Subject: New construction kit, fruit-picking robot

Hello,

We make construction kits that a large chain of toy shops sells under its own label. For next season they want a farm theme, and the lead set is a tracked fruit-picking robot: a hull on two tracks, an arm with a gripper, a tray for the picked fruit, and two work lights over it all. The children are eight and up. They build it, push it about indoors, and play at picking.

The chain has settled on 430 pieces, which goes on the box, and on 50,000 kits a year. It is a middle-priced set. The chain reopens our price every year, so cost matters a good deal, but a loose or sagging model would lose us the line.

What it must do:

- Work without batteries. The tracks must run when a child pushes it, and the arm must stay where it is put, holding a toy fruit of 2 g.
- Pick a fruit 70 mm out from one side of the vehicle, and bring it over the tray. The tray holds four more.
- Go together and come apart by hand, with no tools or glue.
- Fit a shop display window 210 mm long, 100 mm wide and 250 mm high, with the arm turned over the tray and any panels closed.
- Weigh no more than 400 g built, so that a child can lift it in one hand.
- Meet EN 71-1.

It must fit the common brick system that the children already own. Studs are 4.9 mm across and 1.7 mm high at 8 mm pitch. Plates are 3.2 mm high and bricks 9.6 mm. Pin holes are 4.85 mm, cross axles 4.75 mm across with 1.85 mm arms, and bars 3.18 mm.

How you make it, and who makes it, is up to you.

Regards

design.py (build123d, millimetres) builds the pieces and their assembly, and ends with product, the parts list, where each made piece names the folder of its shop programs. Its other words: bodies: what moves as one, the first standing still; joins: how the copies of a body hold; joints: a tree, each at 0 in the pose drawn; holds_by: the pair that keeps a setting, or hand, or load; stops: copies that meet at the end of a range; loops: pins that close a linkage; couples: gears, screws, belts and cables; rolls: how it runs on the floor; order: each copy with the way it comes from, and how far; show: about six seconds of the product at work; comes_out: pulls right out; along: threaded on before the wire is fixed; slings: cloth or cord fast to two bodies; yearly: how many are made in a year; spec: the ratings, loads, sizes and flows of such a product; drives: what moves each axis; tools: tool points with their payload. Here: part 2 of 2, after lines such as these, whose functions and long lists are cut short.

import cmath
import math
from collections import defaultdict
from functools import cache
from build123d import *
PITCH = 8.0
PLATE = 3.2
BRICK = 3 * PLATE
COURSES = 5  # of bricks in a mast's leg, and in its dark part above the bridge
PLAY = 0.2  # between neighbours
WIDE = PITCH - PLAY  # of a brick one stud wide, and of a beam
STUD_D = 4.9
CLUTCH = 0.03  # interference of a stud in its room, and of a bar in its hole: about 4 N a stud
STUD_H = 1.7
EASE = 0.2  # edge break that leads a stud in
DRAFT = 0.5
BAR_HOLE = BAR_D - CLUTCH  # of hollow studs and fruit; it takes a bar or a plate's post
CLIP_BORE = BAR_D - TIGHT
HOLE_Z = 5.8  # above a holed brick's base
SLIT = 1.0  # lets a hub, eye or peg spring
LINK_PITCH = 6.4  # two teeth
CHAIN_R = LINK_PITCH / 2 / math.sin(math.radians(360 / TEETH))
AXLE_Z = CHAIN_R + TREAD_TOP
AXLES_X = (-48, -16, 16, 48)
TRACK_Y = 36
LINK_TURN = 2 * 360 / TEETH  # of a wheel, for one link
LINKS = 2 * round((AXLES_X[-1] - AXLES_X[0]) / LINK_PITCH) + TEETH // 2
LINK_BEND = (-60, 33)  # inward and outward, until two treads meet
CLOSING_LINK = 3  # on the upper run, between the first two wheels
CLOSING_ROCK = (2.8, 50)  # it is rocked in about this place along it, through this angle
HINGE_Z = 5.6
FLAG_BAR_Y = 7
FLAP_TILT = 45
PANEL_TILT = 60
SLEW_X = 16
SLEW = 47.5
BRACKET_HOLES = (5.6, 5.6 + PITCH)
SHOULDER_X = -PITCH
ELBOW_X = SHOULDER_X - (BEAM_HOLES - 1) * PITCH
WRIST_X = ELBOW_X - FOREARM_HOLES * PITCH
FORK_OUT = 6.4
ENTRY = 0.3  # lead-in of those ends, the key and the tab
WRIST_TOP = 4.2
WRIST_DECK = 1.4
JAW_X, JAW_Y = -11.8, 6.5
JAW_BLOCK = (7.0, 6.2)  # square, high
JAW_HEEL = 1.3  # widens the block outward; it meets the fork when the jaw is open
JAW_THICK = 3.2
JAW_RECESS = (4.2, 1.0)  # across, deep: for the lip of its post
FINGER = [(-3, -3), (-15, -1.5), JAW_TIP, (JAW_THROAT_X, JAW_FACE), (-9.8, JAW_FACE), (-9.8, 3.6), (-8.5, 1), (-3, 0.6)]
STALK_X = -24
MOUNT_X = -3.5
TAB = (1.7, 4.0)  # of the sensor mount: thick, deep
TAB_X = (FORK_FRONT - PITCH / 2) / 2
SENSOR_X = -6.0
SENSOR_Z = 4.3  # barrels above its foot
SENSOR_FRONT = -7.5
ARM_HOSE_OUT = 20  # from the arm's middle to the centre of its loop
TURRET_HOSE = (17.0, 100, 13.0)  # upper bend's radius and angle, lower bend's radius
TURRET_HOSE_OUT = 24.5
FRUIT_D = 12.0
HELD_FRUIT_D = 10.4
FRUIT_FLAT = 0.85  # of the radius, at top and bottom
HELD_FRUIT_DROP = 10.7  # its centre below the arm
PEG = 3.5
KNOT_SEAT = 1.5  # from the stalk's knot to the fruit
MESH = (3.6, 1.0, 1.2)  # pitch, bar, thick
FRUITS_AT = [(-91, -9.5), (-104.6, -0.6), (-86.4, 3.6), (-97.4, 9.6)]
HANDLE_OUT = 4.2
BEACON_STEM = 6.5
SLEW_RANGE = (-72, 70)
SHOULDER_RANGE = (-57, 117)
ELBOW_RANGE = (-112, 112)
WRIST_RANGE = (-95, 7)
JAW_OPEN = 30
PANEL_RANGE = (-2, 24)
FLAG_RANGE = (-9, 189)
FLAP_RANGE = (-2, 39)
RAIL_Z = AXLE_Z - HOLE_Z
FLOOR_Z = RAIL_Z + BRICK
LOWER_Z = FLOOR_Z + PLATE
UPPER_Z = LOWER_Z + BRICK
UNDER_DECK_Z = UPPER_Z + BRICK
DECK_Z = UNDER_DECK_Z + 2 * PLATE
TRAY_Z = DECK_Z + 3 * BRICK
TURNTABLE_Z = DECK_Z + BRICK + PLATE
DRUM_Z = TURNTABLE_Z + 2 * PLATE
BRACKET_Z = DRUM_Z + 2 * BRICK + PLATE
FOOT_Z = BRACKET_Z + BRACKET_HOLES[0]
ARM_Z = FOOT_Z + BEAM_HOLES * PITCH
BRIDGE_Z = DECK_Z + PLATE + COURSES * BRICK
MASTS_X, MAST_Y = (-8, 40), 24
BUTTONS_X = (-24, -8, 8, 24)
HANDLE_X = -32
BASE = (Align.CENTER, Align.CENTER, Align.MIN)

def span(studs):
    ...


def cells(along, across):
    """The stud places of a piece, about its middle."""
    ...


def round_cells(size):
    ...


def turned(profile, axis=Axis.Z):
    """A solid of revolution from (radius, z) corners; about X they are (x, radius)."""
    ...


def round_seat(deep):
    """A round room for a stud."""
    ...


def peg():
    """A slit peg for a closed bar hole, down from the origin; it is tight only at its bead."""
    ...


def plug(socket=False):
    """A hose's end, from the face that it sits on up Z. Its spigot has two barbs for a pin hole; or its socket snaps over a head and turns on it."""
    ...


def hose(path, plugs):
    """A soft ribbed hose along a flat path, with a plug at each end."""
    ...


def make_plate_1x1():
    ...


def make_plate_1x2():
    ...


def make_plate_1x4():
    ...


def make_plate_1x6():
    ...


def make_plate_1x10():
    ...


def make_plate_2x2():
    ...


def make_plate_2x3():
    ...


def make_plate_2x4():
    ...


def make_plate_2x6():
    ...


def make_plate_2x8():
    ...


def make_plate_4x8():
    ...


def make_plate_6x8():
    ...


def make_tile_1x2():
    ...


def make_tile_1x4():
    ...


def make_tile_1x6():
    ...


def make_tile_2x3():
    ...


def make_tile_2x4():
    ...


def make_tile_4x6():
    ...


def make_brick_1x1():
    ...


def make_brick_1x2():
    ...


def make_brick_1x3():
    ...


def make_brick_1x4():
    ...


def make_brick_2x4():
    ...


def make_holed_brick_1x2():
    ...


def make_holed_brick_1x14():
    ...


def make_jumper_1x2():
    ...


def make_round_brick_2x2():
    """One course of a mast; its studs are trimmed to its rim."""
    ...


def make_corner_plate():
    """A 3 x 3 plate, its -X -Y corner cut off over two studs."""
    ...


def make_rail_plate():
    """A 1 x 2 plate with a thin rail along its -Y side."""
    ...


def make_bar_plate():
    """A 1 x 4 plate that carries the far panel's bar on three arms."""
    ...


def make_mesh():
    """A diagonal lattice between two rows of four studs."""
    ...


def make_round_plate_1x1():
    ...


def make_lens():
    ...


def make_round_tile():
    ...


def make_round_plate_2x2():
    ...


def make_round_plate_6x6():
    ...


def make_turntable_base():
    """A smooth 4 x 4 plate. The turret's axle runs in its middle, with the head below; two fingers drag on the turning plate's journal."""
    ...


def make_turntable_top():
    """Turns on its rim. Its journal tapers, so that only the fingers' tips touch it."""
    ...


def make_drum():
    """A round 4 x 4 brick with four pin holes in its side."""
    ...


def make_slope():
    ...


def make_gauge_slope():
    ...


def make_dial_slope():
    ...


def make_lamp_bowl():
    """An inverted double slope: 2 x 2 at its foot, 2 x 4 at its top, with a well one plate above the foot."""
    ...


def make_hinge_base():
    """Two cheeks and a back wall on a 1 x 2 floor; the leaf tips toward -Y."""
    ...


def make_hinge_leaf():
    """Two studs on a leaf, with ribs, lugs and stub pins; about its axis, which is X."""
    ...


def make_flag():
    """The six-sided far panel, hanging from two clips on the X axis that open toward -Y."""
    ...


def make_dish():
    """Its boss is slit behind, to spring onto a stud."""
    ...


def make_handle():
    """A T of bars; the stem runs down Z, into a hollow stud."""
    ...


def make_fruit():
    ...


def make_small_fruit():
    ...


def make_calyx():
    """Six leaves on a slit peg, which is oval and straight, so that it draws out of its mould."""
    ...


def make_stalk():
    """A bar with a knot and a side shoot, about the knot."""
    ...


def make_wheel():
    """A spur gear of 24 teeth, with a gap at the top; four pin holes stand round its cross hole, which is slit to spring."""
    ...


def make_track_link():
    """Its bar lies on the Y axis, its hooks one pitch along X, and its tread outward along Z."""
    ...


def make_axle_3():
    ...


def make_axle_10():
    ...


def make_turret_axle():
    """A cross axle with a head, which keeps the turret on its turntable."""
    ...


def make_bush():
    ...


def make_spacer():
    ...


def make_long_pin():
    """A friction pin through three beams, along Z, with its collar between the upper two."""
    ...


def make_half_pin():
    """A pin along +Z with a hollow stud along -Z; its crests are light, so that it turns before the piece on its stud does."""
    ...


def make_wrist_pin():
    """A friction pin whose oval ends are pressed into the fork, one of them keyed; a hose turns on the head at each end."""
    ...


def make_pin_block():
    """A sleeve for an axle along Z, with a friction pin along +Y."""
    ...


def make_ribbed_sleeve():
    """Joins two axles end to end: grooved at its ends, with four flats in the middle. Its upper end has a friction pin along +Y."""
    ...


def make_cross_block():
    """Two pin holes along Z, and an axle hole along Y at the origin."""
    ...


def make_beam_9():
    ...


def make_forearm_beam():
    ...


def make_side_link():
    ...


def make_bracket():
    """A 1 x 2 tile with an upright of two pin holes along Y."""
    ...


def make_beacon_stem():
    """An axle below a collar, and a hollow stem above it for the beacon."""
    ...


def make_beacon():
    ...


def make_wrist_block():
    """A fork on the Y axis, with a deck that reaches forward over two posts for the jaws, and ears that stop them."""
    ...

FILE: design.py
@cache
def make_jaw():
    """About its post; turned over, it is the other jaw. Its eye is slit on the inner side, clips the post, and has a recess at each end."""
    square, high = JAW_BLOCK
    with BuildPart() as piece:
        with BuildSketch():
            with Locations((0, -JAW_HEEL / 2)):
                Rectangle(square, square + JAW_HEEL)
        extrude(amount=high / 2, both=True, taper=DRAFT)
        with BuildSketch() as finger:
            Polygon(*FINGER[::-1], align=None)
            fillet(finger.vertices().sort_by(Axis.X)[:3], 0.8)
            with Locations((STALK_X - JAW_X, JAW_Y)):
                Circle(CLIP_BORE / 2, mode=Mode.SUBTRACT)
        extrude(amount=JAW_THICK / 2, both=True)
        Cylinder(CLIP_BORE / 2, high, mode=Mode.SUBTRACT)
        with Locations((0, 0, high / 2), (0, 0, -high / 2)):
            Cylinder(JAW_RECESS[0] / 2, 2 * JAW_RECESS[1], mode=Mode.SUBTRACT)
        Box(SLIT, square, high, align=(Align.CENTER, Align.MIN, Align.CENTER), mode=Mode.SUBTRACT)
    return piece.part


@cache
def make_sensor_mount():
    """Stands on the wrist by a tab, takes a brick's studs from each side, and carries the sensor on a peg."""
    with BuildPart() as piece:
        with BuildSketch(Plane.XZ) as outline:
            Rectangle(span(2), WIDE)
            with Locations((TAB_X - MOUNT_X, -WIDE / 2)):
                Rectangle(TAB[0] + CLUTCH, TAB[1], align=(Align.CENTER, Align.MAX))
            chamfer(outline.vertices().group_by(Axis.Y)[0], ENTRY)
        extrude(amount=STUD_H, both=True)
        with Locations(*[(x, STUD_H, 0) for x, _ in cells(2, 1)]):
            add(round_seat(2 * STUD_H), rotation=(90, 0, 0), mode=Mode.SUBTRACT)
        with Locations((SENSOR_X - MOUNT_X, 0, WIDE / 2)):
            add(peg(), rotation=(180, 0, 0))
    return piece.part


@cache
def make_sensor():
    """Twin barrels that look along -X, each with a stud for a lens, over a hole for the mount's peg."""
    front, r = SENSOR_FRONT, STUD_D / 2
    tube_of_sight = turned([(front - STUD_H, 0), (front - STUD_H, r - EASE), (front - STUD_H + EASE, r), (front, r), (front, 3.2), (front + 2, 3.2), (front + 3, 1.8), (1, 1.8), (1, 2.4), (3.4, 2.4), (3.4, 0)], Axis.X)
    with BuildPart() as piece:
        with BuildSketch(Plane.XY.offset(SENSOR_Z)) as neck:
            Circle(2.7)
        extrude(amount=-SENSOR_Z, taper=DRAFT)
        extrude(neck.sketch, amount=1.0)
        with Locations((0, -PITCH / 2, SENSOR_Z), (0, PITCH / 2, SENSOR_Z)):
            add(tube_of_sight)
            with Locations((front, 0, 0)):
                Cylinder(1.4, 2 * 2.2, rotation=(0, 90, 0), mode=Mode.SUBTRACT)
        Cylinder(BAR_HOLE / 2, PEG + 0.2, align=BASE, mode=Mode.SUBTRACT)
    return piece.part


@cache
def make_arm_hose():
    """A half loop in the XY plane, from the arm's last free hole to the wrist's pin; it bulges toward -Y."""
    r = (ELBOW_X + PITCH - WRIST_X) / 2
    with BuildLine() as path:
        Line((r, -WIDE / 2), (r, -ARM_HOSE_OUT))
        ThreePointArc((r, -ARM_HOSE_OUT), (0, -ARM_HOSE_OUT - r), (-r, -ARM_HOSE_OUT))
        Line((-r, -ARM_HOSE_OUT), (-r, -FORK_OUT))
    return hose(path.wire(), [plug(), plug(socket=True)])


@cache
def make_turret_hose():
    """In the XY plane, X outward from the slew axis and Y up from the drum's hole: from the upright down to the drum."""
    upper, angle, lower = TURRET_HOSE
    rise = FOOT_Z + 2 * PITCH - DRUM_Z - HOLE_Z
    turn = math.radians(angle)
    between = (rise - upper * (1 - math.cos(turn)) - lower * (1 + math.cos(turn))) / math.sin(turn)
    with BuildLine() as path:
        out = Line((WIDE / 2, rise), (TURRET_HOSE_OUT, rise))
        bend = JernArc(out @ 1, out % 1, upper, -angle)
        down = Line(bend @ 1, bend @ 1 + (bend % 1) * between)
        back = JernArc(down @ 1, down % 1, lower, angle - 180)
        Line(back @ 1, (span(4) / 2, 0))
    return hose(path.wire(), [plug(), plug()])


# ================================================================ Building: each copy's place, body, joins and step

COLOURS = {
    "dark": "#4e4d4d plastic",
    "grey": "#a9abab plastic",
    "light": "#dcdddd plastic",
    "white": "#f6f6f4 plastic",
    "black": "#1d1c1c plastic",
    "red": "#e11b14 plastic",
    "yellow": "#fbcb1c plastic",
    "green": "#169a3a plastic",
    "ruby": "#e0301e translucent plastic",
    "amber": "#e8c230 translucent plastic",
    "blue": "#4db4ea translucent plastic",
}
ACETAL = ("Track link", "Wheel", "Axle 3", "Axle 10", "Turret axle", "Long pin", "Half pin", "Wrist pin", "Pin block", "Ribbed sleeve", "Beacon stem")
MATERIALS = {**dict.fromkeys(ACETAL, "acetal (POM)"), "Lens": "PC", "Beacon": "PC", "Arm hose": "TPE", "Turret hose": "TPE"}
UP, DOWN, ACROSS = (0, 0, 1), (0, 0, -1), (0, -1, 0)
AXIS = [(0, 0)]
# Sockets, studs and height of the studded pieces that are not plain plates, bricks, tiles or jumpers.
STUDDED = {
    "Round brick 2x2": (cells(2, 2), cells(2, 2), BRICK),
    "Corner plate": ([s for s in cells(3, 3) if sum(s) >= 0], [s for s in cells(3, 3) if sum(s) >= 0], PLATE),
    "Rail plate": (cells(2, 1), cells(2, 1), PLATE),
    "Bar plate": (cells(4, 1), [], PLATE),
    "Mesh": ([], cells(6, 4)[:4] + cells(6, 4)[-4:], PLATE),
    "Round plate 1x1": (AXIS, AXIS, PLATE),
    "Round plate 2x2": (cells(2, 2) + AXIS, cells(2, 2), PLATE),
    "Round plate 6x6": (round_cells(6), round_cells(6), PLATE),
    "Turntable base": (cells(4, 4), [], PLATE),
    "Turntable top": ([], round_cells(4), PLATE),
    "Drum": (round_cells(4), round_cells(4), BRICK),
    "Lamp bowl": (cells(2, 2), cells(4, 2)[:2] + cells(4, 2)[-2:], BRICK),
    "Hinge base": (cells(2, 1), [], 0),
    "Hinge leaf": ([], cells(2, 1), BRICK - HINGE_Z),
    "Bracket": (cells(2, 1), [], 0),
    "Half pin": ([], AXIS, 0),
    **dict.fromkeys(("Round tile", "Lens", "Dish"), (AXIS, [], 0)),
    **dict.fromkeys(("Slope", "Gauge slope", "Dial slope"), (cells(2, 2), cells(2, 2)[1::2], BRICK)),
}
pieces, places, bodies, joins, order = {}, defaultdict(list), defaultdict(list), [], []
free_studs, free_sockets = {}, {}


def studding(shape):
    if shape in STUDDED:
        return STUDDED[shape]
    family, _, size = shape.rpartition(" ")
    if family not in ("Plate", "Brick", "Holed brick", "Tile", "Jumper"):
        return [], [], 0
    across, along = map(int, size.split("x"))
    studs = {"Tile": [], "Jumper": AXIS}.get(family, cells(along, across))
    return cells(along, across), studs, BRICK if family in ("Brick", "Holed brick") else PLATE


def point(frame, *at):
    return [round(v, 3) for v in (frame * Pos(*at)).position]


def heading(frame, way):
    return [round(v, 5) for v in (frame * Pos(*way)).position - frame.position]


def put(shape, colour, place, body="chassis", way=UP, travel=12, press=(), snap=(), rests=(), steps=order):
    """Adds one copy, which comes from way in its own frame, and is pressed onto the studs and sockets that it meets."""
    name = f"{shape} {colour}"
    pieces[name] = {"folder": shape.lower().replace(" ", "_"), "material": MATERIALS.get(shape, "ABS"), "finish": COLOURS[colour]}
    places[name].append(place)
    copy = f"{name}-{len(places[name])}"
    bodies[body].append(copy)
    sockets, studs, high = studding(shape)
    met = list(press)
    for spots, z, own, others in ((sockets, 0, free_sockets, free_studs), (studs, high, free_studs, free_sockets)):
        for x, y in spots:
            spot = tuple(round(v, 1) for v in point(place, x, y, z))
            if spot in others:
                met.append(others.pop(spot))
            else:
                own[spot] = copy
    for how, others in (("press", met), ("snap", snap), ("rests", rests)):
        joins.extend([copy, other, how] for other in dict.fromkeys(others))
    steps.append({"put": [copy], "from": heading(place, way), "travel": travel})
    return copy


def lay(shape, colour, z, *spots, turn=0, on=Location(), **how):
    """Lays a studded piece at each spot of one level; its long side runs along x unless it is turned."""
    return [put(shape, colour, on * Location((x, y, z), turn), **how) for x, y in spots]


def row(xs, *ys):
    return [(x, y) for y in ys for x in xs]


def group(name, steps, way, travel=14):
    order.extend([{"group": name, "steps": steps}, {"put": ["@" + name], "from": way, "travel": travel}])


def side_stud(brick_copy, body="chassis"):
    """Snaps a half pin into a holed brick's -Y face; gives the pin, and the frame of the stud that it offers."""
    face = place_of(brick_copy) * Pos(0, -WIDE / 2, HOLE_Z) * Rot(90, 0, 0)
    return put("Half pin", "grey", face * Rot(180, 0, 0), body, way=DOWN, snap=[brick_copy]), face


def place_of(copy):
    name, _, number = copy.rpartition("-")
    return places[name][int(number) - 1]


# ---- Chassis: two rails under a floor, with a bumper at each end
WALL_Y, SKIRT_Y, END_X = 20, 28, 52
BULKHEADS_X = (-40, -16, 16, 40)
lay("Holed brick 1x14", "dark", RAIL_Z, (0, -WALL_Y))
lay("Plate 2x6", "dark", FLOOR_Z, *row(range(-32, 33, 16), 0), turn=90)
lay("Plate 1x6", "dark", FLOOR_Z, *row((-END_X, -44, 44, END_X), 0), turn=90)
lay("Holed brick 1x14", "dark", RAIL_Z, (0, WALL_Y), way=DOWN)
lay("Brick 1x4", "dark", RAIL_Z, *row((-36, -28, -4, 4, 28, 36), 0), turn=90, way=DOWN)
for end in (-1, 1):
    lay("Slope", "grey", LOWER_Z, *row([end * 56], -16, 0, 16), turn=end * 90)
    lay("Rail plate", "dark", FLOOR_Z, *row([end * 60], -16, 0, 16), turn=end * 90, way=DOWN)
for z in (LOWER_Z, LOWER_Z + PLATE, LOWER_Z + 2 * PLATE):
    if z == LOWER_Z + PLATE:
        lay("Plate 2x6", "dark", z, *row(BULKHEADS_X, 0), turn=90)
        lay("Plate 1x2", "dark", z, *row([0], -WALL_Y, WALL_Y))
        lay("Plate 1x1", "dark", z, *row((-28, 28), -WALL_Y, WALL_Y))
    else:
        lay("Plate 1x4", "dark", z, *row((-32, 0, 32), -WALL_Y, WALL_Y))
        lay("Plate 2x4", "dark", z, *row(BULKHEADS_X, 0), turn=90)

# ---- Running gear: four cross axles, each with two bushes and two wheels, and two loops of links
wheels = {}
for k, x in enumerate(AXLES_X, 1):
    line = Pos(x, 0, AXLE_Z) * Rot(90, 0, 0)
    shaft = put("Axle 10", "dark", line, f"axle {k}", travel=span(10))
    for side, way in (("near", 1), ("far", -1)):
        put("Bush", "dark", line * Pos(0, 0, way * (TRACK_Y - PITCH)), f"axle {k}", (0, 0, way), 18, press=[shaft])
        wheels[side, k] = put("Wheel", "dark", line * Pos(0, 0, way * TRACK_Y), f"axle {k}", (0, 0, way), press=[shaft])


def on_loop(along):
    """x + iz, from the axles' level, of a point on the bars' path; it starts on top of the front wheel and runs rearward."""
    run, arc = AXLES_X[-1] - AXLES_X[0], math.pi * CHAIN_R
    half, along = divmod(along, run + arc)
    round_wheel = cmath.rect(CHAIN_R, math.pi / 2 - max(along - run, 0) / CHAIN_R)
    return (AXLES_X[0] + min(along, run) + round_wheel) * (-1 if half % 2 else 1)


@cache
def track(turn):
    """Each link's bar and heading when the wheels have turned forward so far. The first link rides on the front wheel."""
    along, links = -math.radians(turn + LINK_TURN) * CHAIN_R, []
    for _ in range(LINKS):
        bar, along = on_loop(along), along + LINK_PITCH
        for _ in range(6):
            along += LINK_PITCH - abs(on_loop(along) - bar)
        links.append((bar, math.degrees(cmath.phase(on_loop(along) - bar))))
    return links


def bend(turn, k):
    """The angle of link k to the link before it."""
    return (track(turn)[k][1] - track(turn)[k - 1][1] + 180) % 360 - 180


chains = {}
for side, y in (("near", -TRACK_Y), ("far", TRACK_Y)):
    steps, backward = [], reversed(list(enumerate(track(0))))
    chain = [put("Track link", "dark", Pos(bar.real, y, AXLE_Z + bar.imag) * Rot(0, -angle, 0), f"{side} link {k}", travel=6, steps=steps) for k, (bar, angle) in backward][::-1]
    joins.extend([link, chain[k - 1], "snap"] for k, link in enumerate(chain))
    # Each link is hooked over the bar of the last one laid. The closing link is slid in aslant and rocked level, so that its hooks and its bar snap home together.
    order.extend(steps[-CLOSING_LINK:] + steps[:-CLOSING_LINK])
    gap, (pivot, rock) = place_of(chain[CLOSING_LINK]), CLOSING_ROCK
    order[-1] |= {"turn": {"at": point(gap, pivot, 0, 0), "axis": ACROSS, "angle": rock}, "from": heading(gap * Rot(0, -rock, 0), (1, 0, 0)), "travel": 10}
    chains[side] = chain

# ---- Upper hull: a course of bricks, an under-deck from which the skirts hang over the tracks, and the deck
lay("Brick 1x2", "dark", UPPER_Z, *row(range(-40, 41, 16), -WALL_Y, WALL_Y))
lay("Brick 2x4", "dark", UPPER_Z, *row(BULKHEADS_X, 0), turn=90)
lay("Brick 1x2", "dark", UPPER_Z, *row([-END_X], -16, 0, 16), (END_X, 0), turn=90)
tail_bricks = lay("Holed brick 1x2", "dark", UPPER_Z, *row([END_X], -16, 16), turn=90)
button_bricks = []
for x in range(-40, 41, 16):
    steps = []
    lay("Plate 2x8", "dark", UNDER_DECK_Z, (x, 0), turn=90, steps=steps)
    for y, turn in ((-SKIRT_Y, 0), (SKIRT_Y, 180)):
        if x in BUTTONS_X:
            button_bricks += lay("Holed brick 1x2", "dark", UPPER_Z, (x, y), turn=turn, way=DOWN, steps=steps)
        else:
            lay("Brick 1x1", "dark", UPPER_Z, *row((x - PITCH / 2, x + PITCH / 2), y), way=DOWN, steps=steps)
    group(f"under-deck at {x}", steps, UP)
lay("Plate 1x6", "dark", UNDER_DECK_Z, *row((-END_X, END_X), 0), turn=90)
for quarter, corner in enumerate([(-END_X, -WALL_Y), (END_X, -WALL_Y), (END_X, WALL_Y), (-END_X, WALL_Y)]):
    lay("Corner plate", "dark", DECK_Z - PLATE, corner, turn=90 * quarter)
lay("Plate 2x3", "dark", DECK_Z - PLATE, *row((-END_X, END_X), 0))
lay("Plate 6x8", "dark", DECK_Z - PLATE, (-16, 0), turn=90)
lay("Plate 4x8", "dark", DECK_Z - PLATE, (24, 0), turn=90)
for holder in button_bricks:
    _, face = side_stud(holder)
    put("Round plate 1x1", "red", face)
    put("Round tile", "red", face * Pos(0, 0, PLATE))
for holder in tail_bricks:
    put("Round tile", "yellow", side_stud(holder)[1])

# ---- Box, with its handle, and the tray that overhangs it
BOX_FRONT, BOX_MIDDLE, BOX_BACK = -END_X, -36, -20
for z in (DECK_Z, DECK_Z + BRICK, DECK_Z + 2 * BRICK):
    lay("Brick 1x4", "light", z, (BOX_MIDDLE, 0), turn=90)  # a partition under the lid
    if z == DECK_Z + BRICK:
        lay("Brick 1x2", "light", z, *row([BOX_FRONT], -8, 8), *row([BOX_BACK], -16, 0, 16), turn=90)
        lay("Brick 1x2", "light", z, (-48, -WALL_Y), (-48, WALL_Y), (HANDLE_X, WALL_Y))
        (handle_brick,) = lay("Holed brick 1x2", "light", z, (HANDLE_X, -WALL_Y))
    else:
        lay("Brick 1x3", "light", z, *row((BOX_FRONT, BOX_BACK), -12, 12), turn=90)
        lay("Brick 1x3", "light", z, (BOX_MIDDLE, -WALL_Y))
        lay("Brick 1x2", "light", z, (-40, WALL_Y))
        lay("Brick 1x1", "light", z, (-28, WALL_Y))
handle_pin, handle_face = side_stud(handle_brick, "handle")
dish = put("Dish", "yellow", handle_face, "handle")
put("Handle", "red", handle_face * Pos(0, 0, PLATE + STUD_H + HANDLE_OUT), "handle", press=[dish])
lay("Plate 1x10", "light", TRAY_Z, *row([-80], -WALL_Y, WALL_Y))
lay("Plate 2x4", "light", TRAY_Z, (-48, 0), turn=90)
lay("Plate 2x6", "light", TRAY_Z, (-32, 0), turn=90)
lay("Plate 1x6", "light", TRAY_Z, (BOX_BACK, 0), turn=90)
lay("Tile 1x6", "light", TRAY_Z + PLATE, *row((-116, -76, BOX_FRONT), 0), turn=90)
lay("Tile 1x4", "light", TRAY_Z + PLATE, *row([-96], -WALL_Y, WALL_Y))
lay("Tile 1x2", "light", TRAY_Z + PLATE, *row([-64], -WALL_Y, WALL_Y))
lay("Tile 2x4", "light", TRAY_Z + PLATE, *row([-32], -16, 0, 16))
(mesh,) = lay("Mesh", "light", TRAY_Z, (-96, 0), way=DOWN)

# ---- Dials, and the turret on its pedestal
lay("Gauge slope", "white", DECK_Z, (-8, -24))
lay("Dial slope", "white", DECK_Z, (40, -24))
lay("Plate 2x2", "dark", DECK_Z, *row((SLEW_X - PITCH, SLEW_X + PITCH), 0))  # the pedestal
lay("Plate 1x4", "dark", DECK_Z + PLATE, *row([SLEW_X], -PITCH / 2, PITCH / 2))
lay("Plate 2x2", "dark", DECK_Z + 2 * PLATE, *row((SLEW_X - PITCH, SLEW_X + PITCH), 0))
lay("Round plate 6x6", "dark", DECK_Z + BRICK, (SLEW_X, 0))
TURRET = Location((SLEW_X, 0, 0), SLEW)
turret_axle = put("Turret axle", "dark", TURRET * Pos(0, 0, TURNTABLE_Z + PLAY), "turret")
(turntable_base,) = lay("Turntable base", "dark", TURNTABLE_Z, (SLEW_X, 0), travel=20)
(turntable_top,) = lay("Turntable top", "dark", TURNTABLE_Z + PLATE, (0, 0), on=TURRET, body="turret", travel=20, press=[turret_axle])
(drum,) = lay("Drum", "dark", DRUM_Z, (0, 0), on=TURRET, body="turret", press=[turret_axle])
lay("Drum", "white", DRUM_Z + BRICK, (0, 0), on=TURRET, body="turret")
lay("Jumper 1x2", "dark", BRACKET_Z - PLATE, *row((-4, 4), -PITCH, PITCH), turn=90, on=TURRET, body="turret")


def across_arm(x, y, z):
    """A frame on the turret whose Z lies along the arm's pins and points to the near side, with Y up."""
    return TURRET * Pos(x, y, z) * Rot(90, 0, 0)


NEAR, FAR = heading(TURRET, (0, -1, 0)), heading(TURRET, (0, 1, 0))

# ---- Upright, on two pins between its brackets
steps = []
upright = put("Beam 9", "dark", across_arm(0, 0, FOOT_Z) * Rot(0, 0, 90), "turret", steps=steps)
pins = [put("Long pin", "black", across_arm(0, 0, BRACKET_Z + z), "turret", travel=18, press=[upright], steps=steps) for z in BRACKET_HOLES]
for side in (-1, 1):
    put("Bracket", "dark", TURRET * Pos(0, side * PITCH, BRACKET_Z), "turret", (0, side, 0), snap=pins, steps=steps)
group("upright", steps, UP)


def strut(side):
    """A mock cylinder with its beacon; its cross block is one cheek of the shoulder. Two pins fix it to the upright:
    the near strut's in the first and fourth holes from the top, the far one's in the third and fifth."""
    steps, line = [], TURRET * Pos(0, side * PITCH, ARM_Z) * Rot(0, 0, 90 + side * 90)
    pin_z, spacer_z = (-4 * PITCH, -5 * PITCH)[::-side]
    sleeve = put("Ribbed sleeve", "grey", line * Pos(0, 0, -2 * PITCH) * Rot(0, 90 + side * 90, 0), "turret", snap=[upright], steps=steps)
    shaft = put("Axle 3", "grey", line * Pos(0, 0, -4 * PITCH), "turret", DOWN, press=[sleeve], steps=steps)
    for z in sorted((pin_z, spacer_z), reverse=True):
        put("Pin block" if z == pin_z else "Spacer", "grey", line * Pos(0, 0, z), "turret", DOWN, 18, press=[shaft], snap=[upright] * (z == pin_z), steps=steps)
    block = put("Cross block", "dark", across_arm(0, side * PITCH, ARM_Z), "turret", (0, 1, 0), steps=steps)
    stem = put("Beacon stem", "dark", line * Pos(0, 0, WIDE / 2), "turret", travel=18, press=[sleeve, block], steps=steps)
    put("Beacon", "ruby", line * Pos(0, 0, WIDE / 2 + BEACON_STEM), "turret", press=[stem], steps=steps)
    group("near strut" if side < 0 else "far strut", steps, NEAR if side < 0 else FAR)
    return block


# ---- Arm and forearm
far_cheek = strut(1)
shoulder_pin = put("Long pin", "black", across_arm(SHOULDER_X, 0, ARM_Z) * Rot(180, 0, 0), "turret", DOWN, snap=[far_cheek])
arm_beam = put("Beam 9", "dark", across_arm(ELBOW_X, 0, ARM_Z), "arm", travel=18)
joins.append([shoulder_pin, strut(-1), "snap"])
elbow_pin = put("Long pin", "black", across_arm(ELBOW_X, 0, ARM_Z) * Rot(180, 0, 0), "forearm", travel=18)
far_link = put("Side link", "dark", across_arm(ELBOW_X - PITCH, PITCH, ARM_Z), "forearm", DOWN, snap=[elbow_pin])
shaft = put("Axle 3", "grey", across_arm(ELBOW_X - PITCH, 0, ARM_Z), "forearm", press=[far_link])
forearm = put("Forearm beam", "dark", across_arm(ELBOW_X - PITCH, 0, ARM_Z) * Rot(0, 0, 180), "forearm", travel=18, press=[shaft])
put("Side link", "dark", across_arm(ELBOW_X - PITCH, -PITCH, ARM_Z), "forearm", press=[shaft], snap=[elbow_pin])

# ---- Wrist, jaws, sensor, hoses and the fruit that is being picked
WRIST = TURRET * Pos(WRIST_X, 0, ARM_Z)
JAW_Z = WRIST_TOP - WRIST_DECK - PLAY / 2 - JAW_BLOCK[1] / 2
wrist_block = put("Wrist block", "dark", WRIST, "wrist", (-1, 0, 0))
wrist_pin = put("Wrist pin", "black", across_arm(WRIST_X, 0, ARM_Z), "wrist", travel=18, press=[wrist_block])
near_jaw = put("Jaw", "grey", WRIST * Pos(JAW_X, -JAW_Y, JAW_Z), "near jaw", DOWN, snap=[wrist_block])
far_jaw = put("Jaw", "grey", WRIST * Pos(JAW_X, JAW_Y, JAW_Z) * Rot(180, 0, 0), "far jaw", snap=[wrist_block])
MOUNT = WRIST * Pos(MOUNT_X, 0, WRIST_TOP + WIDE / 2)
mount = put("Sensor mount", "white", MOUNT, "wrist", press=[wrist_block])
for side in (-1, 1):
    put("Brick 1x2", "grey", MOUNT * Pos(0, side * (STUD_H + BRICK), 0) * Rot(side * 90, 0, 0), "wrist", DOWN, press=[mount])
SENSOR = WRIST * Pos(SENSOR_X, 0, WRIST_TOP + WIDE)
sensor = put("Sensor", "dark", SENSOR, "wrist", press=[mount])
for side in (-1, 1):
    put("Lens", "ruby", SENSOR * Pos(SENSOR_FRONT, side * PITCH / 2, SENSOR_Z) * Rot(0, -90, 0), "wrist", press=[sensor])
HELD = WRIST * Pos(STALK_X, 0, -HELD_FRUIT_DROP)
stalk = put("Stalk", "green", HELD * Pos(0, 0, HELD_FRUIT_D / 2 * FRUIT_FLAT + KNOT_SEAT), "fruit", DOWN)
put("Small fruit", "red", HELD, "fruit", DOWN, press=[stalk])
LOOP = TURRET * Pos((ELBOW_X + PITCH + WRIST_X) / 2, 0, ARM_Z)
arm_hoses = [put("Arm hose", "blue", LOOP * Rot(flip, 0, 0), "arm", (0, -1, 0), press=[arm_beam], snap=[wrist_pin]) for flip in (0, 180)]
put("Turret hose", "blue", TURRET * Pos(0, 0, DRUM_Z + HOLE_Z) * Rot(0, 0, -90) * Rot(90, 0, 0), "turret", (1, 0, 0), press=[upright, drum])


def hinge(colour, place, tilt, body):
    """A hinge brick whose leaf is tipped toward the place's -Y; gives base, leaf and the frame of the leaf's top."""
    base = put("Hinge base", colour, place)
    tipped = place * Pos(0, 0, HINGE_Z) * Rot(tilt, 0, 0)
    leaf = put("Hinge leaf", colour, tipped, body, (0, math.sin(math.radians(tilt)), math.cos(math.radians(tilt))), snap=[base])
    return base, leaf, tipped * Pos(0, 0, BRICK - HINGE_Z)


# ---- Two round masts and the bridge between them; every joint from the deck to the lamps holds by four studs
FEET = row(MASTS_X, MAST_Y)
BRIDGE_X = sum(MASTS_X) / 2
lay("Round plate 2x2", "dark", DECK_Z, *FEET)
for course in range(COURSES):
    lay("Round brick 2x2", "dark", DECK_Z + PLATE + course * BRICK, *FEET)
lay("Plate 2x8", "dark", BRIDGE_Z, (BRIDGE_X, MAST_Y))
lay("Round plate 2x2", "dark", BRIDGE_Z + PLATE, *FEET)
lay("Tile 1x4", "dark", BRIDGE_Z + PLATE, (BRIDGE_X, MAST_Y - PITCH / 2))
(bar_plate,) = lay("Bar plate", "dark", BRIDGE_Z + PLATE, (BRIDGE_X, MAST_Y + PITCH / 2))
FLAG = Pos(BRIDGE_X, MAST_Y + PITCH / 2 + FLAG_BAR_Y, BRIDGE_Z + 1.5 * PLATE)
flag = put("Flag", "dark", FLAG, "far panel", (0, 1, 0), snap=[bar_plate])

# ---- Two floodlights, each under two hood flaps
flaps = []
for x in MASTS_X:
    spot, z = (x, MAST_Y), BRIDGE_Z + 2 * PLATE
    for colour in ["dark"] * COURSES + ["light"] * 2:
        lay("Round brick 2x2", colour, z, spot)
        z += BRICK
    for shape in ("Round plate 2x2", "Round plate 2x2", "Round plate 2x2", "Plate 2x2"):
        lay(shape, "light", z, spot)
        z += PLATE
    (bowl,) = lay("Lamp bowl", "light", z, spot)
    lay("Plate 2x2", "white", z + PLATE, spot, press=[bowl])
    lay("Plate 2x2", "black", z + 2 * PLATE, spot)
    z += BRICK
    (holder,) = lay("Holed brick 1x2", "black", z, (x, MAST_Y - PITCH / 2))
    lay("Brick 1x2", "black", z, (x, MAST_Y + PITCH / 2))
    lay("Plate 2x2", "black", z + BRICK, spot)
    put("Lens", "amber", side_stud(holder)[1])
    for side in (-1, 1):
        body = f"flap {len(flaps) + 1}"
        base, leaf, top = hinge("light", Location((x + side * 1.5 * PITCH, MAST_Y, z), side * 90), FLAP_TILT, body)
        lay("Tile 2x3", "light", 0, (0, PITCH), turn=90, on=top, body=body)
        flaps.append((body, base, leaf))

# ---- Rear panel, on two hinge bricks
panel_hinges = [hinge("dark", Location((END_X + PITCH, y, DECK_Z), 90), PANEL_TILT, "rear panel") for y in (-PITCH, PITCH)]
lay("Tile 4x6", "dark", 0, (PITCH, 1.5 * PITCH), on=panel_hinges[0][2], body="rear panel")

# ---- Picked fruit, lying on the mesh
for k, (x, y) in enumerate(FRUITS_AT):
    flat = FRUIT_D / 2 * FRUIT_FLAT
    centre = Location((x, y, TRAY_Z + MESH[2] + flat), 20 * k)
    put("Calyx", "green", centre * Pos(0, 0, flat), press=[put("Fruit", "red", centre, rests=[mesh])])


if __name__ == "__main__":
    assembly = Compound(children=[
        *[place * make_arm_hose() for place in places["Arm hose blue"]],  # Arm hose blue
        *[place * make_axle_10() for place in places["Axle 10 dark"]],  # Axle 10 dark
        *[place * make_axle_3() for place in places["Axle 3 grey"]],  # Axle 3 grey
        *[place * make_bar_plate() for place in places["Bar plate dark"]],  # Bar plate dark
        *[place * make_beacon() for place in places["Beacon ruby"]],  # Beacon ruby
        *[place * make_beacon_stem() for place in places["Beacon stem dark"]],  # Beacon stem dark
        *[place * make_beam_9() for place in places["Beam 9 dark"]],  # Beam 9 dark
        *[place * make_bracket() for place in places["Bracket dark"]],  # Bracket dark
        *[place * make_brick_1x1() for place in places["Brick 1x1 dark"]],  # Brick 1x1 dark
        *[place * make_brick_1x1() for place in places["Brick 1x1 light"]],  # Brick 1x1 light
        *[place * make_brick_1x2() for place in places["Brick 1x2 black"]],  # Brick 1x2 black
        *[place * make_brick_1x2() for place in places["Brick 1x2 dark"]],  # Brick 1x2 dark
        *[place * make_brick_1x2() for place in places["Brick 1x2 grey"]],  # Brick 1x2 grey
        *[place * make_brick_1x2() for place in places["Brick 1x2 light"]],  # Brick 1x2 light
        *[place * make_brick_1x3() for place in places["Brick 1x3 light"]],  # Brick 1x3 light
        *[place * make_brick_1x4() for place in places["Brick 1x4 dark"]],  # Brick 1x4 dark
        *[place * make_brick_1x4() for place in places["Brick 1x4 light"]],  # Brick 1x4 light
        *[place * make_brick_2x4() for place in places["Brick 2x4 dark"]],  # Brick 2x4 dark
        *[place * make_bush() for place in places["Bush dark"]],  # Bush dark
        *[place * make_calyx() for place in places["Calyx green"]],  # Calyx green
        *[place * make_corner_plate() for place in places["Corner plate dark"]],  # Corner plate dark
        *[place * make_cross_block() for place in places["Cross block dark"]],  # Cross block dark
        *[place * make_dial_slope() for place in places["Dial slope white"]],  # Dial slope white
        *[place * make_dish() for place in places["Dish yellow"]],  # Dish yellow
        *[place * make_drum() for place in places["Drum dark"]],  # Drum dark
        *[place * make_drum() for place in places["Drum white"]],  # Drum white
        *[place * make_flag() for place in places["Flag dark"]],  # Flag dark
        *[place * make_forearm_beam() for place in places["Forearm beam dark"]],  # Forearm beam dark
        *[place * make_fruit() for place in places["Fruit red"]],  # Fruit red
        *[place * make_gauge_slope() for place in places["Gauge slope white"]],  # Gauge slope white
        *[place * make_half_pin() for place in places["Half pin grey"]],  # Half pin grey
        *[place * make_handle() for place in places["Handle red"]],  # Handle red
        *[place * make_hinge_base() for place in places["Hinge base dark"]],  # Hinge base dark
        *[place * make_hinge_base() for place in places["Hinge base light"]],  # Hinge base light
        *[place * make_hinge_leaf() for place in places["Hinge leaf dark"]],  # Hinge leaf dark
        *[place * make_hinge_leaf() for place in places["Hinge leaf light"]],  # Hinge leaf light
        *[place * make_holed_brick_1x14() for place in places["Holed brick 1x14 dark"]],  # Holed brick 1x14 dark
        *[place * make_holed_brick_1x2() for place in places["Holed brick 1x2 black"]],  # Holed brick 1x2 black
        *[place * make_holed_brick_1x2() for place in places["Holed brick 1x2 dark"]],  # Holed brick 1x2 dark

        *[place * make_holed_brick_1x2() for place in places["Holed brick 1x2 light"]],  # Holed brick 1x2 light
        *[place * make_jaw() for place in places["Jaw grey"]],  # Jaw grey
        *[place * make_jumper_1x2() for place in places["Jumper 1x2 dark"]],  # Jumper 1x2 dark
        *[place * make_lamp_bowl() for place in places["Lamp bowl light"]],  # Lamp bowl light
        *[place * make_lens() for place in places["Lens amber"]],  # Lens amber
        *[place * make_lens() for place in places["Lens ruby"]],  # Lens ruby
        *[place * make_long_pin() for place in places["Long pin black"]],  # Long pin black
        *[place * make_mesh() for place in places["Mesh light"]],  # Mesh light
        *[place * make_pin_block() for place in places["Pin block grey"]],  # Pin block grey
        *[place * make_plate_1x1() for place in places["Plate 1x1 dark"]],  # Plate 1x1 dark
        *[place * make_plate_1x10() for place in places["Plate 1x10 light"]],  # Plate 1x10 light
        *[place * make_plate_1x2() for place in places["Plate 1x2 dark"]],  # Plate 1x2 dark
        *[place * make_plate_1x4() for place in places["Plate 1x4 dark"]],  # Plate 1x4 dark
        *[place * make_plate_1x6() for place in places["Plate 1x6 dark"]],  # Plate 1x6 dark
        *[place * make_plate_1x6() for place in places["Plate 1x6 light"]],  # Plate 1x6 light
        *[place * make_plate_2x2() for place in places["Plate 2x2 black"]],  # Plate 2x2 black
        *[place * make_plate_2x2() for place in places["Plate 2x2 dark"]],  # Plate 2x2 dark
        *[place * make_plate_2x2() for place in places["Plate 2x2 light"]],  # Plate 2x2 light
        *[place * make_plate_2x2() for place in places["Plate 2x2 white"]],  # Plate 2x2 white
        *[place * make_plate_2x3() for place in places["Plate 2x3 dark"]],  # Plate 2x3 dark
        *[place * make_plate_2x4() for place in places["Plate 2x4 dark"]],  # Plate 2x4 dark
        *[place * make_plate_2x4() for place in places["Plate 2x4 light"]],  # Plate 2x4 light
        *[place * make_plate_2x6() for place in places["Plate 2x6 dark"]],  # Plate 2x6 dark
        *[place * make_plate_2x6() for place in places["Plate 2x6 light"]],  # Plate 2x6 light
        *[place * make_plate_2x8() for place in places["Plate 2x8 dark"]],  # Plate 2x8 dark
        *[place * make_plate_4x8() for place in places["Plate 4x8 dark"]],  # Plate 4x8 dark
        *[place * make_plate_6x8() for place in places["Plate 6x8 dark"]],  # Plate 6x8 dark
        *[place * make_rail_plate() for place in places["Rail plate dark"]],  # Rail plate dark
        *[place * make_ribbed_sleeve() for place in places["Ribbed sleeve grey"]],  # Ribbed sleeve grey
        *[place * make_round_brick_2x2() for place in places["Round brick 2x2 dark"]],  # Round brick 2x2 dark
        *[place * make_round_brick_2x2() for place in places["Round brick 2x2 light"]],  # Round brick 2x2 light
        *[place * make_round_plate_1x1() for place in places["Round plate 1x1 red"]],  # Round plate 1x1 red
        *[place * make_round_plate_2x2() for place in places["Round plate 2x2 dark"]],  # Round plate 2x2 dark
        *[place * make_round_plate_2x2() for place in places["Round plate 2x2 light"]],  # Round plate 2x2 light
        *[place * make_round_plate_6x6() for place in places["Round plate 6x6 dark"]],  # Round plate 6x6 dark
        *[place * make_round_tile() for place in places["Round tile red"]],  # Round tile red
        *[place * make_round_tile() for place in places["Round tile yellow"]],  # Round tile yellow
        *[place * make_sensor() for place in places["Sensor dark"]],  # Sensor dark
        *[place * make_sensor_mount() for place in places["Sensor mount white"]],  # Sensor mount white
        *[place * make_side_link() for place in places["Side link dark"]],  # Side link dark
        *[place * make_slope() for place in places["Slope grey"]],  # Slope grey
        *[place * make_small_fruit() for place in places["Small fruit red"]],  # Small fruit red
        *[place * make_spacer() for place in places["Spacer grey"]],  # Spacer grey
        *[place * make_stalk() for place in places["Stalk green"]],  # Stalk green
        *[place * make_tile_1x2() for place in places["Tile 1x2 light"]],  # Tile 1x2 light
        *[place * make_tile_1x4() for place in places["Tile 1x4 dark"]],  # Tile 1x4 dark
        *[place * make_tile_1x4() for place in places["Tile 1x4 light"]],  # Tile 1x4 light
        *[place * make_tile_1x6() for place in places["Tile 1x6 light"]],  # Tile 1x6 light
        *[place * make_tile_2x3() for place in places["Tile 2x3 light"]],  # Tile 2x3 light
        *[place * make_tile_2x4() for place in places["Tile 2x4 light"]],  # Tile 2x4 light
        *[place * make_tile_4x6() for place in places["Tile 4x6 dark"]],  # Tile 4x6 dark
        *[place * make_track_link() for place in places["Track link dark"]],  # Track link dark
        *[place * make_turntable_base() for place in places["Turntable base dark"]],  # Turntable base dark
        *[place * make_turntable_top() for place in places["Turntable top dark"]],  # Turntable top dark
        *[place * make_turret_axle() for place in places["Turret axle dark"]],  # Turret axle dark
        *[place * make_turret_hose() for place in places["Turret hose blue"]],  # Turret hose blue
        *[place * make_wheel() for place in places["Wheel dark"]],  # Wheel dark
        *[place * make_wrist_block() for place in places["Wrist block dark"]],  # Wrist block dark
        *[place * make_wrist_pin() for place in places["Wrist pin black"]],  # Wrist pin black
    ])


def hinge_joint(name, on, frame, axis, swing=None, held=None, **more):
    """Each joint is named for the body that it moves, unless more says otherwise."""
    joint = {"name": name, "type": "hinge", "on": on, "moves": name, "at": point(frame, 0, 0, 0), "axis": heading(frame, axis)}
    return joint | ({"range": list(swing)} if swing else {}) | ({"holds_by": list(held)} if held else {}) | more


def chain_joints(side):
    """Each link swings in the hooks of the one before."""
    chain = chains[side]
    front = Pos(AXLES_X[0], place_of(chain[0]).position.Y, AXLE_Z)
    yield hinge_joint(f"{side} link 0", "chassis", front, ACROSS, (0, RIDE), limp=True)
    for k in range(1, LINKS):
        yield hinge_joint(f"{side} link {k}", f"{side} link {k - 1}", place_of(chain[k]), ACROSS, [round(limit - bend(0, k), 1) for limit in LINK_BEND], limp=True)


def rolling(step=5):
    for turn in range(step, round(RIDE) + 1, step):
        flexing = [k for k in range(1, LINKS) if abs(bend(turn, k) - bend(turn - step, k)) > 0.001]
        move = {f"{side} link {k}": round(bend(turn, k) - bend(0, k), 3) for side in chains for k in flexing}
        yield {"move": {"near link 0": turn, **move}, "seconds": 0.04, "steady": True}


RIDE = 180 - LINK_TURN
# The kit has no motor, supply or wire: a hand pushes and poses it, and friction pins keep the pose.
product = {
    "name": "Tracked fruit-picking robot, brick kit",
    "yearly": 50000,
    "pieces": pieces,
    "bodies": dict(bodies),
    "joins": joins,
    "joints": [
        *[hinge_joint(f"axle {k}", "chassis", Pos(x, 0, AXLE_Z), ACROSS) for k, x in enumerate(AXLES_X, 1)],
        # The bearing is endless; the slew ends where the arm reaches one mast, and the hose the other's leg.
        # Toward the tray it is free. Past 6 degrees the other way the rear panel is tipped out first, or the hose catches on its top edge.
        hinge_joint("slew", "chassis", TURRET * Pos(0, 0, TURNTABLE_Z + PLATE), UP, SLEW_RANGE, (turntable_base, turntable_top), moves="turret", after={"rear panel": PANEL_RANGE[1]}),
        hinge_joint("shoulder", "turret", TURRET * Pos(SHOULDER_X, 0, ARM_Z), (0, 1, 0), SHOULDER_RANGE, (shoulder_pin, arm_beam), moves="arm"),
        hinge_joint("elbow", "arm", TURRET * Pos(ELBOW_X, 0, ARM_Z), (0, 1, 0), ELBOW_RANGE, (elbow_pin, arm_beam), moves="forearm"),
        hinge_joint("wrist", "forearm", WRIST, (0, 1, 0), WRIST_RANGE, (wrist_pin, forearm)),
        hinge_joint("near jaw", "wrist", WRIST * Pos(JAW_X, -JAW_Y, JAW_Z), UP, (0, JAW_OPEN), (near_jaw, wrist_block)),
        hinge_joint("far jaw", "wrist", WRIST * Pos(JAW_X, JAW_Y, JAW_Z), DOWN, (0, JAW_OPEN), (far_jaw, wrist_block)),
        # Both jaws pinch the stalk; when they open, the fruit falls freely
        {"name": "fruit", "type": "slide", "on": "wrist", "moves": "fruit", "at": point(HELD, 0, 0, 0), "axis": DOWN, "range": [0, 10], "comes_out": True, "holds_by": [stalk, near_jaw]},
        hinge_joint("handle", "chassis", handle_face, UP, held=(handle_pin, handle_brick)),
        hinge_joint("rear panel", "chassis", place_of(panel_hinges[0][1]), (1, 0, 0), PANEL_RANGE, panel_hinges[0][:2]),
        hinge_joint("far panel", "chassis", FLAG, (1, 0, 0), FLAG_RANGE, (flag, bar_plate)),
        *[hinge_joint(body, "chassis", place_of(leaf), (1, 0, 0), FLAP_RANGE, (base, leaf)) for body, base, leaf in flaps],
        *[joint for side in chains for joint in chain_joints(side)],
    ],
    "stops": [{"joint": name, "at": JAW_OPEN, "between": [jaw, wrist_block]} for name, jaw in (("near jaw", near_jaw), ("far jaw", far_jaw))],
    "loops": [{"between": [f"{side} link {LINKS - 1}", f"{side} link 0"], "at": point(place_of(chain[0]), 0, 0, 0), "axis": ACROSS} for side, chain in chains.items()],
    "couples": [
        *[{"follows": f"axle {k}", "drive": "near link 0", "ratio": 1, "between": [wheels["near", k], chains["near"][round((x - AXLES_X[0]) / LINK_PITCH)]]} for k, x in enumerate(AXLES_X, 1)],
        {"follows": "far link 0", "drive": "axle 1", "ratio": 1, "between": [chains["far"][0], wheels["far", 1]]},
    ],
    # It rolls on the treads of its tracks, and a hand pushes it: no wheel touches the floor, and none drives
    "rolls": {"along": [-1, 0, 0], "wheels": [[f"axle {k}", wheels["near", k]] for k in range(1, len(AXLES_X) + 1)], "driven_by": "axle 1"},
    # The arm's hoses are soft mouldings that bow and twist between their plugs, and never come taut
    "slings": [[copy, "arm", "wrist"] for copy in arm_hoses],
    "drives": [],
    "tools": [{"on": wrist_block, "at": point(HELD, 0, 0, 0), "payload_kg": 0.002}],
    "order": order,
    "show": [
        *rolling(),
        {"move": {**{body: 30 for body, _, _ in flaps}, "rear panel": 20, "far panel": 60, "handle": 180}, "seconds": 1},
        {"move": {"slew": 30, "shoulder": 20, "elbow": -25, "wrist": -20}, "seconds": 1},
        {"move": {"slew": -SLEW, "shoulder": 0, "elbow": 0, "wrist": 0}, "seconds": 1.3},
        {"move": {"shoulder": -42, "elbow": 30, "wrist": 5}, "seconds": 1},
        {"move": {"near jaw": 25, "far jaw": 25}, "seconds": 0.5},
        {"move": {"fruit": 9}, "seconds": 0.3},
    ],
    "spec": {"grams": 335},
}
